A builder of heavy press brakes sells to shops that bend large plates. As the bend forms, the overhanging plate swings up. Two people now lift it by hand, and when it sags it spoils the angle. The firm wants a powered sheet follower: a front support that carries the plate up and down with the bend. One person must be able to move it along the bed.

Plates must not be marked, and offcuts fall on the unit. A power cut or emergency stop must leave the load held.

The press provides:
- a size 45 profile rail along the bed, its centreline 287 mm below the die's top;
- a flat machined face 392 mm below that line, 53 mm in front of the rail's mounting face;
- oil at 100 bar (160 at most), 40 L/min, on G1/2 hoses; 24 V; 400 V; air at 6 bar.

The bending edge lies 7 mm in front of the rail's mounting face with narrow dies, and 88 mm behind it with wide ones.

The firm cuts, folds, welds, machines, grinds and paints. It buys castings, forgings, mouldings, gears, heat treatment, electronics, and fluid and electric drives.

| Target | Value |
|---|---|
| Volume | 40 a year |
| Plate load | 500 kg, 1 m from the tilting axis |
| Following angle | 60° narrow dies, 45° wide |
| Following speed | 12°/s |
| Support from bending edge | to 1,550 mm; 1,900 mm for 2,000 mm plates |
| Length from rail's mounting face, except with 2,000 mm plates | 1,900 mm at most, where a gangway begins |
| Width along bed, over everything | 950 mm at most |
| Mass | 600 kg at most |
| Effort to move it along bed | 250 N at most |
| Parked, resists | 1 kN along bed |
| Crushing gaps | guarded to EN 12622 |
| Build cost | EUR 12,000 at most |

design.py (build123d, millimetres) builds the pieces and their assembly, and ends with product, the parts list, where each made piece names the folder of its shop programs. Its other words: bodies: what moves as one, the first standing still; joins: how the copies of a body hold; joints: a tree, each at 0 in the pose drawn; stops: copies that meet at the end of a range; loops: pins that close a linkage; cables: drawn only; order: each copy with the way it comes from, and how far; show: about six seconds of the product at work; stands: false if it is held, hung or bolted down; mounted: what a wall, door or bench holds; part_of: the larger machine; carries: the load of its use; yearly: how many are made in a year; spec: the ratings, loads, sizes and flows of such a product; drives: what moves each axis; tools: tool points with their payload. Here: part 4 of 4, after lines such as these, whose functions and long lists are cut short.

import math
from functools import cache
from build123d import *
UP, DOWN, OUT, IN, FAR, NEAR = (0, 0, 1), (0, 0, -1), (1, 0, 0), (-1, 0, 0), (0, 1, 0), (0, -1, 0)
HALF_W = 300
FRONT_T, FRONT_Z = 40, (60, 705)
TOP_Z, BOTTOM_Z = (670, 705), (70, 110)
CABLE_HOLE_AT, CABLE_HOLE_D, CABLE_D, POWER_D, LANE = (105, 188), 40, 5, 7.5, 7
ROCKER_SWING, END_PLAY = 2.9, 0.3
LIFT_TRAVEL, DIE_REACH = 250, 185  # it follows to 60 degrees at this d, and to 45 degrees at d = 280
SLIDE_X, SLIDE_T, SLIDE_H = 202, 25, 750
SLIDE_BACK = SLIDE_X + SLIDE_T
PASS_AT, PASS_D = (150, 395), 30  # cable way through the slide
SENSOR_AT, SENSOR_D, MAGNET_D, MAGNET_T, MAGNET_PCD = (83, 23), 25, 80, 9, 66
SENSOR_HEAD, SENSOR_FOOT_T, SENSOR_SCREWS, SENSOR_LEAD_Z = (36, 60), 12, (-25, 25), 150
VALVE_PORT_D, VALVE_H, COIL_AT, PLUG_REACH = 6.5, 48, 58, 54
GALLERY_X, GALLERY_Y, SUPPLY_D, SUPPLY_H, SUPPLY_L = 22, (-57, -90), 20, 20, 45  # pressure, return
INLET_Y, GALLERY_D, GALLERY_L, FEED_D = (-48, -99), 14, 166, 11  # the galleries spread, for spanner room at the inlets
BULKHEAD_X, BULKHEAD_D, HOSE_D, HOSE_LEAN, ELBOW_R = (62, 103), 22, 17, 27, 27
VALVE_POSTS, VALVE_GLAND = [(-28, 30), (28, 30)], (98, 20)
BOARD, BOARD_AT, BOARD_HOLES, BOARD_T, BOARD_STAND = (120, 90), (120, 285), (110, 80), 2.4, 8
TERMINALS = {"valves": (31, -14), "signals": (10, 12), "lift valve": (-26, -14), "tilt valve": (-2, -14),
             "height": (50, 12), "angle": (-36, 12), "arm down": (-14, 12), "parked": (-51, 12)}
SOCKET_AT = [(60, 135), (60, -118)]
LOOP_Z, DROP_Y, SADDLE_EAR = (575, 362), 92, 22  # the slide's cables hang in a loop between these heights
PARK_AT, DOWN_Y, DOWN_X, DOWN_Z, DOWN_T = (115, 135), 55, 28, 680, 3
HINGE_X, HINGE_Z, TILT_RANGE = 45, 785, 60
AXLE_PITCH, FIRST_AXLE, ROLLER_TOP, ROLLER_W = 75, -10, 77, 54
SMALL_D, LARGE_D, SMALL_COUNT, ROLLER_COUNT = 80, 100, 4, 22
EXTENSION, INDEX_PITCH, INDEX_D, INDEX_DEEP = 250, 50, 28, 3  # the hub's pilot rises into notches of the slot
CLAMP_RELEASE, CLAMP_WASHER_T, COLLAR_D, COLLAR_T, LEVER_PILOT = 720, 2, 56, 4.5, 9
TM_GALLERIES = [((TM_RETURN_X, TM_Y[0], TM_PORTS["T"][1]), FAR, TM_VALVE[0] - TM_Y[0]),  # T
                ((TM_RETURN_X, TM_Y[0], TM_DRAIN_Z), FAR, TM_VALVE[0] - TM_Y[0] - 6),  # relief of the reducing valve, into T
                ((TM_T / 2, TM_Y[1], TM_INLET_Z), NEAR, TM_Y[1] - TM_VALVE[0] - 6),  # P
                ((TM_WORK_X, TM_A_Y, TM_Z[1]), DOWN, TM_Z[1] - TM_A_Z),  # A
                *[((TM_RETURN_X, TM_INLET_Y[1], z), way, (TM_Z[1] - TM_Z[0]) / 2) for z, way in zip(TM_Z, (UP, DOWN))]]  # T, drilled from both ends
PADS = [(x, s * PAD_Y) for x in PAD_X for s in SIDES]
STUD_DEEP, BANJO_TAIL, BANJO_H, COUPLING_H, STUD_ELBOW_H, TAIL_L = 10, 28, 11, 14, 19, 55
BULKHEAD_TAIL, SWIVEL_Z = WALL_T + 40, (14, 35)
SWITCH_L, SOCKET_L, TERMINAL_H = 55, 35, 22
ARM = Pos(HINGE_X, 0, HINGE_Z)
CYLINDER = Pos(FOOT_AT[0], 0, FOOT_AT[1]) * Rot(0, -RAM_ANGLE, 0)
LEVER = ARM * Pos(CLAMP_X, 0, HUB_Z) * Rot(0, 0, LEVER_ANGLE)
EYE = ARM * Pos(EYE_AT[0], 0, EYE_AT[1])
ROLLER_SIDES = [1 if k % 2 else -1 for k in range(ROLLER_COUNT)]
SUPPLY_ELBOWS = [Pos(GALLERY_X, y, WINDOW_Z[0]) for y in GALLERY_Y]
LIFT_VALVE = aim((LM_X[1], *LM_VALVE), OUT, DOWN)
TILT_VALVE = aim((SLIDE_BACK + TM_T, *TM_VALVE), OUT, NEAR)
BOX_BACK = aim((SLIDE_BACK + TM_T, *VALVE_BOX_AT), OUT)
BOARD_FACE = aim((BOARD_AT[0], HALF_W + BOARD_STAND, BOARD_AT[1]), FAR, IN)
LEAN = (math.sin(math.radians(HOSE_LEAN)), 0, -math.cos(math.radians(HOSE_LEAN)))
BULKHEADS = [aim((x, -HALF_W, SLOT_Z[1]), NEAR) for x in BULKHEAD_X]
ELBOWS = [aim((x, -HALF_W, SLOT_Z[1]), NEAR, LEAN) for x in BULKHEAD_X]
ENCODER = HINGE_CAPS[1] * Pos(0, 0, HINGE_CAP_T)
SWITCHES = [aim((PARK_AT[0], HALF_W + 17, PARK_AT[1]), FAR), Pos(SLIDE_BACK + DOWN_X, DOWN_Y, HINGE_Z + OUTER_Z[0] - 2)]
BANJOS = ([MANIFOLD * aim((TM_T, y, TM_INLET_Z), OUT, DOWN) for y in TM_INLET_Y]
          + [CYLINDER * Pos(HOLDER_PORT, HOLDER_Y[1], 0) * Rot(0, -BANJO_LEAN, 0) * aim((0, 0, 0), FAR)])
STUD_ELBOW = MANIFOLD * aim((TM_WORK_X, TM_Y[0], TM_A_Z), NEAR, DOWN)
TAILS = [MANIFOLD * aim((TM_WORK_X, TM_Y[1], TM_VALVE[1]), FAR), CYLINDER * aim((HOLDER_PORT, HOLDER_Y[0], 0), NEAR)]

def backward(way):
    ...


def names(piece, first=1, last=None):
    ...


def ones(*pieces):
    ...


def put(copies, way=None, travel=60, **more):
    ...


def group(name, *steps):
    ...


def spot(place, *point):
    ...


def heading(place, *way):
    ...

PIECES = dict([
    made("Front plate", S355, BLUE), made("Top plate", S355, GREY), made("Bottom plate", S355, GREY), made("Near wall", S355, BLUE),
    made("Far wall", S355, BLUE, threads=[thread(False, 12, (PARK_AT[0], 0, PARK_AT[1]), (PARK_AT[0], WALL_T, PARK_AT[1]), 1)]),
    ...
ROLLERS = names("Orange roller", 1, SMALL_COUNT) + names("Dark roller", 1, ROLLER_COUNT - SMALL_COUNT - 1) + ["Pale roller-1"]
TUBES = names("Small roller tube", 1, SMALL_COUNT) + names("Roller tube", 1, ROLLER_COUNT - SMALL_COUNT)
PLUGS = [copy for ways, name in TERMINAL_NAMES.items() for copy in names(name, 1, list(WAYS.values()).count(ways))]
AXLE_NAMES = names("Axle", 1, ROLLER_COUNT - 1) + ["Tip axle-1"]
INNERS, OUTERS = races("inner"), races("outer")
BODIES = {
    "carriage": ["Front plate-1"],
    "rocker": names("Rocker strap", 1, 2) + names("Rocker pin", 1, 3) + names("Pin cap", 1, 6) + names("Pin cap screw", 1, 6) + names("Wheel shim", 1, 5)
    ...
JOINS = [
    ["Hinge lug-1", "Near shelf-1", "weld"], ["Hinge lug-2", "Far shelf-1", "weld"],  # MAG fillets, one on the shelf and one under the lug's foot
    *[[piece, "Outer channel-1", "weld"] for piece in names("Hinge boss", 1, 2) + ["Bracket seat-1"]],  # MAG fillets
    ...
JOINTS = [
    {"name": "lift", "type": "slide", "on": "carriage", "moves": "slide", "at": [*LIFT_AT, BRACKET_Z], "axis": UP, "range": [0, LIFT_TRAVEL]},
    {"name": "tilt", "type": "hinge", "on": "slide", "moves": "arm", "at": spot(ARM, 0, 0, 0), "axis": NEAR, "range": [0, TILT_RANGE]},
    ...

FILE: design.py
def roller_set(k):
    """A roller with its bearings, on its axle."""
    out = (0, ROLLER_SIDES[k], 0)
    return [group(f"roller {k + 1}", put(ROLLERS[k]), put([INNERS[2 * k], OUTERS[2 * k]], out, 20), put(TUBES[k], backward(out)),
                  put([INNERS[2 * k + 1], OUTERS[2 * k + 1]], backward(out), 20)),
            group(f"axle {k + 1}", put(AXLE_NAMES[k]), put(f"Axle ring-{2 * k + 2}", out, 70), put(f"@roller {k + 1}", out, 70), put(f"Axle ring-{2 * k + 1}", out, 10))]


def guide(k):
    """A guide plate with its rib, and its blocks against the shoulder."""
    return group(f"guide {k}", put(f"Guide plate-{k}"), put(f"Rib-{k}", IN), put(names("Rib screw", 2 * k - 1, 2 * k), OUT),
                 put(names("Lift block", 2 * k - 1, 2 * k), OUT), put(names("Lift block screw", 8 * k - 7, 8 * k), IN))


FAR_FIRST = [k + 1 for side in (1, -1) for k in range(ROLLER_COUNT) if ROLLER_SIDES[k] == side]
FAR_SCREWS = names("Axle screw", ROLLER_COUNT, 2 * ROLLER_COUNT - 2) + ["Tip axle screw-2"]
SLANT = heading(CYLINDER, 0, 0, -1)
ORDER = [
    put("Front plate-1"),
    put(names("Supply elbow", 1, 2), path=[[0, 0, STUD_DEEP + 5], [80, 0, 0]]),
    put(names("Spacer", 1, 2), IN), put(names("Spacer screw", 1, 8), OUT),
    *[put([f"Traverse block-{k}"] + names("Traverse block cap", 2 * k - 1, 2 * k), IN) for k in (1, 2)],
    put(names("Wiper screw", 1, 2) + names("Wiper screw", 5, 6), FAR, 40), put(names("Wiper screw", 3, 4) + names("Wiper screw", 7, 8), NEAR, 40), put(names("Traverse screw", 1, 8), IN, 80),
    put("Clamp post-1", IN), put("Rail clamp-1", IN), put(names("Rail clamp screw", 1, 4), OUT, 160),
    group("lug", put("Rocker lug-1"), put("Rocker bush-1", UP)), put("@lug", IN), put(names("Lug screw", 1, 2), OUT),
    put(names("Cable saddle", 1, 2), OUT), put(names("Saddle screw", 1, 2), OUT),
    put("Bottom plate-1", OUT), put(names("Front screw", 13, 14) + names("Front screw", 17, 20), IN), put("Dowel-1", IN, 80), put(ones("Valve socket", "Panel socket"), DOWN),
    put("Chain bracket-1", DOWN), put(names("Chain bracket screw", 1, 2), DOWN),
    group("lift manifold", put("Lift manifold-1"), put(names("Port plug", 1, 2), FAR), put("Port plug-3", DOWN), put(names("Port seal", 1, 2), IN)),
    put("@lift manifold", OUT, 180), put(names("Lift manifold screw", 1, 4), OUT, 180), put("Lift valve-1", OUT, 100), put(names("Valve screw", 1, 4), OUT, 100),
    put("Height sensor-1", UP, 620), put(names("Sensor screw", 1, 2), DOWN),
    put(ones("Lift barrel", "Lift gland", "Lift rod", "Lift rod seal", "Lift piston seal"), UP, 700), put(names("Lift flange screw", 1, 4), DOWN),
    *[step for k, pipe in ((1, "Raise pipe"), (2, "Lower pipe"))
      for step in (group(pipe, put(pipe + "-1"), put(f"Banjo coupling-{k}", NEAR), put(f"Banjo coupling-{k + 2}", UP)), put("@" + pipe, OUT))],
    put("Back cover-1", OUT), put(names("Back cover screw", 1, 4), OUT),

    # The guides are run onto the rails on the bench and go in with the slide. The far one is dowelled; the near one is screwed fast where the rails put it along the bed,
    # and the dowel in its head stands in a slot of the top plate.
    guide(1), guide(2),
    group("slide", put("Slide plate-1"), put(names("Lift rail", 1, 2), IN), put(names("Rail screw", 1, 18), IN), put("Lift bracket-1", IN), put(names("Bracket screw", 1, 4), OUT),
          put("Sensor bracket-1", IN), put(names("Sensor bracket screw", 1, 2), OUT), put("Sensor magnet-1", UP), put(names("Magnet screw", 1, 6), UP),
          put(names("Foot lug", 1, 2), OUT), put(names("Foot screw", 1, 4), IN),
          put(names("Cable saddle", 3, 4), OUT), put(names("Saddle screw", 3, 4), OUT), put("Cable saddle-5", IN), put("Saddle screw-5", IN), put("@guide 1", DOWN, 700), put("@guide 2", DOWN, 700)),
    put("@slide", UP, 720), put("Dowel-3", DOWN, 80), put(names("Bottom screw", 5, 8), DOWN), put(names("Front screw", 7, 12), IN), put("Rod nut-1", UP, 340),
    group("near wall", put("Near wall-1"), put(names("Bulkhead fitting", 1, 2), FAR), put(names("Bulkhead washer", 1, 2), NEAR), put("Bulkhead nut-1", NEAR), put("Bulkhead nut-2", NEAR)),
    group("far wall", put("Far wall-1"), put("Wall grommet-1", NEAR)),
    put("@near wall", NEAR, 100), put("@far wall", FAR), put(names("Front screw", 15, 16) + names("Front screw", 21, 22), IN), put(names("Bottom screw", 1, 4), DOWN),
    put("Proximity switch-1", FAR, 80), put("Switch nut-1", FAR),
    put("Dowel-5", UP, 80), put("Top plate-1", UP, 100), put(names("Front screw", 1, 6), IN), put("Dowel-2", IN, 80), put("Dowel-4", UP, 80), put(names("Top screw", 1, 8), UP, 100),
    group("near shelf", put("Near shelf-1"), put("Hinge lug-1", UP)), group("far shelf", put("Far shelf-1"), put("Hinge lug-2", UP)),
    put("@near shelf", UP), put("@far shelf", UP), put(names("Shelf screw", 1, 8), OUT),
    group("tilt manifold", put("Tilt manifold-1"), *[put(f"Port plug-{k + 4}", backward(way)) for k, (_, way, _) in enumerate(TM_GALLERIES)], put("Reducing valve-1", DOWN)),
    put("@tilt manifold", OUT), put(names("Manifold screw", 1, 4), OUT), put(names("Banjo", 1, 2), OUT), put("Stud elbow-1", NEAR), put("Hose tail-1", FAR),
    group("box back", put("Valve box back-1"), put("Grommet-1", OUT)), put("@box back", OUT), put(names("Long standoff", 1, 2), OUT),
    put("Tilt valve-1", OUT, 100), put(names("Valve screw", 5, 8), OUT, 80), put("Valve cover-1", OUT, 100), put(names("Cover screw", 3, 4), OUT),
    put(["Shield-1", "Switch bracket-1"], OUT), put(names("Sheet screw", 1, 4), OUT, 130),
    group("switch", put("Proximity switch-2"), put("Switch nut-2", UP)), put("@switch", UP, 80), put("Switch nut-3", DOWN),

    *[step for k in range(ROLLER_COUNT) for step in roller_set(k)],
    group("track", put("Far roller rail-1"), *[step for k in FAR_FIRST for step in (put(f"@axle {k}", NEAR, 150), put(FAR_SCREWS[k - 1], FAR))], put("Near roller rail-1", NEAR, 90),
          put(names("Axle screw", 1, ROLLER_COUNT - 1) + ["Tip axle screw-1"], NEAR), put("Shoe-1", DOWN), put(names("Shoe screw", 1, 4), DOWN)),
    group("extension", put("Middle channel-1"), put(["Keeper-1", "Clamp nut-1"], UP, 100), put("@track", UP, 150), put(names("Track shim", 1, 8), UP, 100),
          put(names("Track screw", 1, 3), NEAR), put(names("Track screw", 4, 6), FAR),
          put("Tip stay-1", OUT), put("Stay screw-1", NEAR), put("Stay screw-2", FAR)),
    group("lever", put("Lever hub-1"), put("Lever rod-1", heading(LEVER, 1, 0, 0)), put("Ball knob-1", heading(LEVER, 1, 0, 0)), put("Clamp washer-1", UP)),
    group("arm", put("Outer channel-1"), put("Hinge boss-1", NEAR), put("Hinge boss-2", FAR), put("Bracket seat-1", DOWN),
          *[put([f"Hinge bearing {ring}-{k}" for ring in ("inner", "outer")], way, 30) for k, way in ((1, NEAR), (2, FAR))], put(names("Slide pad", 1, len(PADS)), UP, 120),
          put("Slideway-1", UP, 120), put(names("Slideway screw", 1, 3), UP, 120), put(names("Eye lug", 1, 2), DOWN),
          put(names("Eye lug washer", 1, 4), DOWN), put(names("Eye lug screw", 1, 4), DOWN),
          put(names("Jack screw", 1, 2), IN, 100), put(names("Jack screw", 3, 4), OUT, 100), put("@extension", path=[[420, 0, 0], [0, 0, 150]]),
          put(names("Keeper screw", 1, 2), DOWN), put("Shoulder screw-1", DOWN), put("@lever", DOWN), put("Stop screw-1", DOWN)),
    group("near pin", put("Hinge pin-1"), put("Hinge shim-1", FAR)), group("far pin", put("Encoder pin-1"), put("Hinge shim-2", NEAR)),
    put("@arm", UP, 200), put("@near pin", NEAR), put("@far pin", FAR), put(names("Hinge screw", 1, 3), NEAR), put(names("Hinge screw", 4, 6), FAR),
    put("Encoder spindle-1", FAR, 90), put("Encoder magnet-1", FAR), put("Tilt encoder-1", FAR), put(names("Encoder screw", 1, 2), FAR),
    put(ones("Tilt barrel", "Tilt gland", "Tilt rod", "Rod eye", "Tilt rod seal", "Tilt piston seal", "Feed pipe", "Pipe banjo") + names("Eye ball", 1, 2), SLANT, 150),
    put(names("Eye pin", 1, 2), FAR, 130), put(["Eye clip-1", "Eye clip-3"], NEAR, 20), put(["Eye clip-2", "Eye clip-4"], FAR, 20), put("Hose tail-2", NEAR), put("Banjo-3", FAR),

    *[group(f"wheel {k}", put(f"Wheel-{k}"), put([f"Wheel bearing {ring}-{k}" for ring in ("inner", "outer")], DOWN, 40), put(f"Wheel tube-{k}", UP)) for k in (1, 2)],
    group("rocker", put("Rocker strap-1"), put(names("Rocker pin", 1, 2), UP), put(names("Pin cap", 1, 2), DOWN), put(names("Pin cap screw", 1, 2), DOWN),
          put(names("Wheel shim", 1, 3), UP, 70), put("@wheel 1", UP, 70), put("@wheel 2", UP, 70), put(names("Wheel shim", 4, 5), UP), put("Rocker strap-2", UP),
          put(names("Pin cap", 4, 5), UP), put(names("Pin cap screw", 4, 5), UP)),
    put("@rocker", IN, 120), put("Rocker pin-3", UP, 100), put("Pin cap-3", DOWN), put("Pin cap screw-3", DOWN), put("Pin cap-6", UP), put("Pin cap screw-6", UP),
    *[step for k, way in ((1, NEAR), (2, FAR)) for step in (put(f"Buffer block-{k}", way), put([f"Buffer plate-{k}", f"Buffer-{k}"], way), put(names("Buffer screw", 4 * k - 3, 4 * k), way, 80))],
    put(["Swivel nut-1", "Hose elbow-1"], NEAR), put(["Swivel nut-2", "Hose elbow-2"], NEAR),
    group("board", put("Junction board-1"), put(PLUGS, FAR, 20)),
    put(names("Board standoff", 1, 4), FAR), put("@board", FAR), put(names("Board screw", 1, 4), FAR), put(names("Short standoff", 1, 2), FAR),
    group("lid", put("Terminal cover-1"), put(names("Light pipe", 1, 2), FAR)), put("@lid", FAR), put(names("Cover screw", 1, 2), FAR),
]

CABLE_R = 20


def mark(body, point, way):
    return [body, [round(k, 1) for k in Vector(point)], [round(k, 3) for k in Vector(way).normalized()]]


def run(body, *corners, radius=CABLE_R):
    """Straight runs with round bends."""
    points = [Vector(c) for c in corners]
    ways = [(b - a).normalized() for a, b in zip(points, points[1:])]
    marks = [mark(body, points[0], ways[0])]
    for corner, a, b in zip(points[1:], ways, ways[1:]):
        back = radius * math.tan(math.radians(a.get_angle(b)) / 2)
        marks += [mark(body, corner - a * back, a), mark(body, corner + b * back, b)]
    return marks + [mark(body, points[-1], ways[-1])]


def hose(*marks):
    """SAE 100R17, DN10, 210 bar; it may bend to a radius of 65."""
    return {"d": HOSE_D, "finish": "#06131f rubber", "through": list(marks)}


def lead(*marks, d=CABLE_D):
    return {"d": d, "finish": "grey rubber", "through": list(marks)}


def cable(terminal, lane, *corners, slide=(), d=CABLE_D):
    """From a device through its lane of the far wall's hole to its terminal."""
    x, z = CABLE_HOLE_AT[0] + LANE * lane[0], CABLE_HOLE_AT[1] + LANE * lane[1]
    u, v = TERMINALS[terminal]
    end, level = spot(BOARD_FACE, u, v - 5, 0), HALF_W + 22 - LANE * lane[1]
    home = [(x, HALF_W - 60, z), (x, level, z), (end[0], level, BOARD_AT[1] - 42), (end[0], level, end[2])]
    return lead(*slide, *run("carriage", *corners, *home, radius=max(CABLE_R, 3.2 * d)), d=d)


def looped(terminal, k, *corners):
    """Down the slide and through it, then in a hanging loop to the front plate."""
    y, high, (front, back) = PASS_AT[0] + LANE * k, LOOP_Z[0], (FRONT_T + 7, SLIDE_X - 7)
    hang = high + 10 - LIFT_TRAVEL
    down = run("slide", *corners, (SADDLE_X, y, PASS_AT[1]), (back, y, PASS_AT[1]), (back, y, hang), radius=CABLE_R - 1)
    bend = [mark("slide", ((front + back) / 2, y, hang - (back - front) / 2), IN), mark("slide", (front, y, hang), UP)]
    over, drop, foot = high + 45 + LANE * k, DROP_Y - LANE * k, CABLE_HOLE_AT[1] + 21 - LANE * k
    return cable(terminal, (k, 1), (front, y, high + 15), (front, y, over), (front, drop, over), (front, drop, foot), (front, 165 - 2 * LANE * k, foot), slide=down + bend)


def plug_link(body, valve, x):
    """The lead between the two halves of a valve's double plug."""
    return lead(*run(body, *[spot(valve, s * COIL_AT, -PLUG_REACH - out, x) for s, out in ((-1, 0), (-1, 22), (1, 22), (1, 0))]))


def following(tilt):
    a = math.radians(tilt)
    return {"tilt": tilt, "lift": round(DIE_REACH * math.tan(a) - ROLLER_TOP * (1 / math.cos(a) - 1)), **{f"roller {k + 1}": -3 * tilt for k in range(ROLLER_COUNT)}}


SUPPLY_ENDS = [spot(at, SUPPLY_L, 0, SUPPLY_H) for at in SUPPLY_ELBOWS]
BULKHEAD_ENDS = [spot(at, 0, 0, -BULKHEAD_TAIL) for at in BULKHEADS]
ELBOW_ENDS = [spot(at, ELBOW_R + 3, 0, SWIVEL_Z[1] + ELBOW_R) for at in ELBOWS]
TAIL_ENDS = [spot(at, 0, 0, TAIL_L) for at in TAILS]
BANJO_ENDS = [spot(at, BANJO_TAIL, 0, BANJO_H) for at in BANJOS]
COIL_END = spot(LIFT_VALVE, COIL_AT, -PLUG_REACH, VALVE_H / 2 - LANE)
SOCKET_ENDS = [(*p, BOTTOM_Z[0] + 11) for p in SOCKET_AT]
GLAND_AT, SWITCH_END, ENCODER_END = spot(BOX_BACK, *VALVE_GLAND, 0), spot(SWITCHES[1], 0, 0, -SWITCH_L), spot(ENCODER, -24, 0, 7)
SADDLE_X, SENSOR_END = SLIDE_BACK + 7, (SENSOR_AT[0], SENSOR_AT[1] + SENSOR_HEAD[0] / 2, SENSOR_LEAD_Z)

# Oil: the press's pump, 100 bar and 40 L/min, at the two G1/2 ports under the front plate. A monitored shut-off valve in the press's stop circuit cuts it.
#   Tilt: 25 L/min gives 12 degrees/s. The reducing valve holds it to 45 bar, where the rated load asks 31; a plate that drives the arm down opens the counterbalance valve at 50.
#   Lift: 14 L/min gives 120 mm/s, where following asks 99 at most. The rated load asks 38 bar; overload and warming oil open the counterbalance valve at 70.
#   Holding: both counterbalance valves shut without pressure. The rail clamp opens only while a button valve on the press feeds air to its G1/8 port.
# Supply: two rails from the press's cabinet, each through its own socket, and neither plug fits the other one:
#   sensors, 24 V 0.1 A, behind fuse F1 on the junction board; cable "signals";
#   valves, 24 V 2.5 A, behind the press's emergency stop and fuse F2; cable "valves". All four coils are fed from this rail alone, so the stop cuts both drives.
# Valves: two coils of 1.25 A each, one at a time; cables "lift valve" and "tilt valve". Their amplifiers stand in the cabinet, with the set points, and regulate each coil's return core.
# Sensors, to cabinet inputs: "height" and "angle" 4-20 mA, which close the two position loops; "arm down" and "parked" PNP; "parked" senses a flag at the end of the bed.
CABLES = [
    # pressure, then return: from the sill to the bulkhead
    hose(mark("carriage", SUPPLY_ENDS[0], OUT), mark("carriage", (100, -57, 267), (0.91, -0.03, 0.42)), mark("carriage", (153, -71, 348), (0.07, -0.28, 0.96)),
         mark("carriage", (114, -125, 435), (-0.61, -0.66, 0.44)), mark("carriage", BULKHEAD_ENDS[0], NEAR)),
    hose(mark("carriage", SUPPLY_ENDS[1], OUT), mark("carriage", (124, -91, 284), (0.7, -0.04, 0.71)), mark("carriage", (153, -105, 364), (-0.04, -0.33, 0.94)),
         mark("carriage", (127, -154, 432), (-0.42, -0.75, 0.5)), mark("carriage", BULKHEAD_ENDS[1], NEAR)),
    # pressure, then return: on to the tilt manifold in two hanging loops, which roll up as the slide rises
    hose(mark("carriage", ELBOW_ENDS[0], LEAN), mark("carriage", (121, -414, 250), (0.18, -0.34, -0.92)), mark("slide", (177, -406, 95), (0.5, 0.52, -0.69)),
         mark("slide", (248, -294, 62), (0.36, 0.9, 0.26)), mark("slide", (267, -172, 173), (0, 0.45, 0.89)), mark("slide", BANJO_ENDS[0], UP)),
    hose(mark("carriage", ELBOW_ENDS[1], LEAN), mark("carriage", (150, -412, 288), (0.07, -0.5, -0.86)), mark("slide", (182, -441, 138), (0.42, 0.28, -0.86)),
         mark("slide", (248, -354, 70), (0.45, 0.89, -0.04)), mark("slide", (294, -250, 131), (0.16, 0.53, 0.83)), mark("slide", BANJO_ENDS[1], UP)),
    # A to the tilt cylinder's foot, B to its rod end
    hose(mark("slide", spot(STUD_ELBOW, BANJO_TAIL, 0, STUD_ELBOW_H), DOWN), mark("slide", (272, -286, 257), (0.45, 0.04, -0.89)),
         mark("slide", (318, -234, 176), (0.22, 0.85, -0.49)), mark("barrel", TAIL_ENDS[1], FAR)),
    hose(mark("slide", TAIL_ENDS[0], FAR), mark("slide", (292, 89, 421), (0.43, 0.6, -0.67)), mark("slide", (336, 117, 315), (0.21, -0.11, -0.97)),
         mark("barrel", BANJO_ENDS[2], heading(BANJOS[2], -1, 0, 0))),

    plug_link("carriage", LIFT_VALVE, VALVE_H / 2 + LANE), plug_link("slide", TILT_VALVE, VALVE_H / 2),
    cable("valves", (-1, -1), SOCKET_ENDS[0], (*SOCKET_AT[0], 175), d=POWER_D),
    cable("signals", (0, 0), SOCKET_ENDS[1], (*SOCKET_AT[1], 126), (SOCKET_AT[1][0], 60, 126), (52, 100, 134), (52, 185, 134), (105, 185, 160), (105, 215, 188)),
    cable("lift valve", (0, -1), COIL_END, (COIL_END[0], -152, COIL_END[2]), (120, -152, 124), (46, -152, 124), (46, 200, 124), (105, 200, 150), (105, 220, 181)),
    cable("height", (-1, 0), SENSOR_END, (SENSOR_END[0], 52, SENSOR_LEAD_Z), (50, 85, SENSOR_LEAD_Z), (50, 160, SENSOR_LEAD_Z), (60, 195, 188)),
    cable("parked", (1, -1), spot(SWITCHES[0], 0, 0, -SWITCH_L), (PARK_AT[0], 215, PARK_AT[1]), (112, 215, 181)),
    looped("tilt valve", -1, (GLAND_AT[0] + 28, -100, GLAND_AT[2]), (GLAND_AT[0] + 28, *GLAND_AT[1:]), (SADDLE_X, *GLAND_AT[1:]), (SADDLE_X, PASS_AT[0] - LANE, GLAND_AT[2])),
    looped("arm down", 0, SWITCH_END, (*SWITCH_END[:2], 560), (SADDLE_X, 110, 530), (SADDLE_X, PASS_AT[0], 530)),
    looped("angle", 1, ENCODER_END, (SLIDE_BACK + 25, *ENCODER_END[1:]), (SLIDE_BACK + 25, ENCODER_END[1], 700), (SADDLE_X, PASS_AT[0] + LANE, 640)),
]

product = {
    "name": "Hydraulic sheet follower for a press brake",
    "yearly": 40,
    "part_of": "press brake",
    "stands": False,
    # The traverse is a slide, pushed by hand along the whole bed with the rail clamp open: the blocks run on the press's rail and the wheels bear on its bed.
    "mounted": names("Traverse block", 1, 2),
    "pieces": PIECES,
    "bodies": BODIES,
    "joins": JOINS,
    "joints": JOINTS,
    "loops": [{"between": ["rod", "arm"], "at": spot(EYE, 0, 0, 0), "axis": FAR}],
    "stops": [{"joint": "lift", "at": 0, "between": ["Lift rod-1", "Lift barrel-1"]}, {"joint": "lift", "at": LIFT_TRAVEL, "between": ["Lift rod-1", "Lift gland-1"]},
              {"joint": "tilt", "at": 0, "between": ["Tilt rod-1", "Tilt barrel-1"]},  # the jack screws set this stop level
              {"joint": "clamp", "at": -CLAMP_RELEASE, "between": ["Lever hub-1", "Stop screw-1"]},
              {"joint": "extension", "at": 0, "between": ["Middle channel-1", "Clamp nut-1"]}, {"joint": "extension", "at": EXTENSION, "between": ["Middle channel-1", "Keeper-1"]},
              {"joint": "rocker", "at": ROCKER_SWING, "between": ["Wheel-1", "Front plate-1"]}, {"joint": "rocker", "at": -ROCKER_SWING, "between": ["Wheel-2", "Front plate-1"]}],
    # The lift holds what its counterbalance valve holds, and pushes with 100 bar. At 45 bar the tilt gives 9000 level, 6300 at 45 degrees and 5200 at 60,
    # where the rated load asks 5800, 3800 and 2600. Their brakes are valves that shut the oil in
    "drives": [{"joint": "lift", "by": ["Lift barrel-1", "Lift rod-1"], "rated": 13700, "peak": 19600, "speed": 120, "brake": True},
               {"joint": "tilt", "by": ["Tilt barrel-1", "Tilt rod-1"], "rated": 6300, "peak": 9000, "speed": 12, "brake": True}],
    "tools": [{"on": "Near roller rail-1", "at": spot(ARM, 1000, 0, ROLLER_TOP), "payload_kg": 500}],  # rated 1 m from the hinge; 270 kg on the last roller, run out
    "carries": [{"on": names("Dark roller", 9, 12), "newtons": 4900}, {"on": names("Wheel", 1, 2), "newtons": 19500, "way": OUT}],  # the plate, and the bed's answer to it
    "order": ORDER,
    "cables": CABLES,
    "show": [{"move": following(30), "seconds": 1}, {"move": following(TILT_RANGE), "seconds": 1.2}, {"move": following(0), "seconds": 1.6},
             {"move": {"clamp": -CLAMP_RELEASE}, "seconds": 0.6}, {"move": {"extension": EXTENSION}, "seconds": 0.7}, {"move": {"clamp": 0}, "seconds": 0.6}],
    "spec": {"grams": 535000,
             "volts": 24, "watts": 65, "mates": [["Front plate-1", "G1/2"]],
             "loads": [{"joint": "clamp", "newtons": 300}, {"in": "Lift manifold-1", "bar": 160}, {"in": "Tilt manifold-1", "bar": 160}],
             "flows": [{"of": "oil", "bar": 160, "in": [GALLERY_X, y, FRONT_Z[0] + 5], "out": spot(at, SUPPLY_L - 3, 0, SUPPLY_H), "bore": 8} for y, at in zip(INLET_Y, SUPPLY_ELBOWS)]},
}
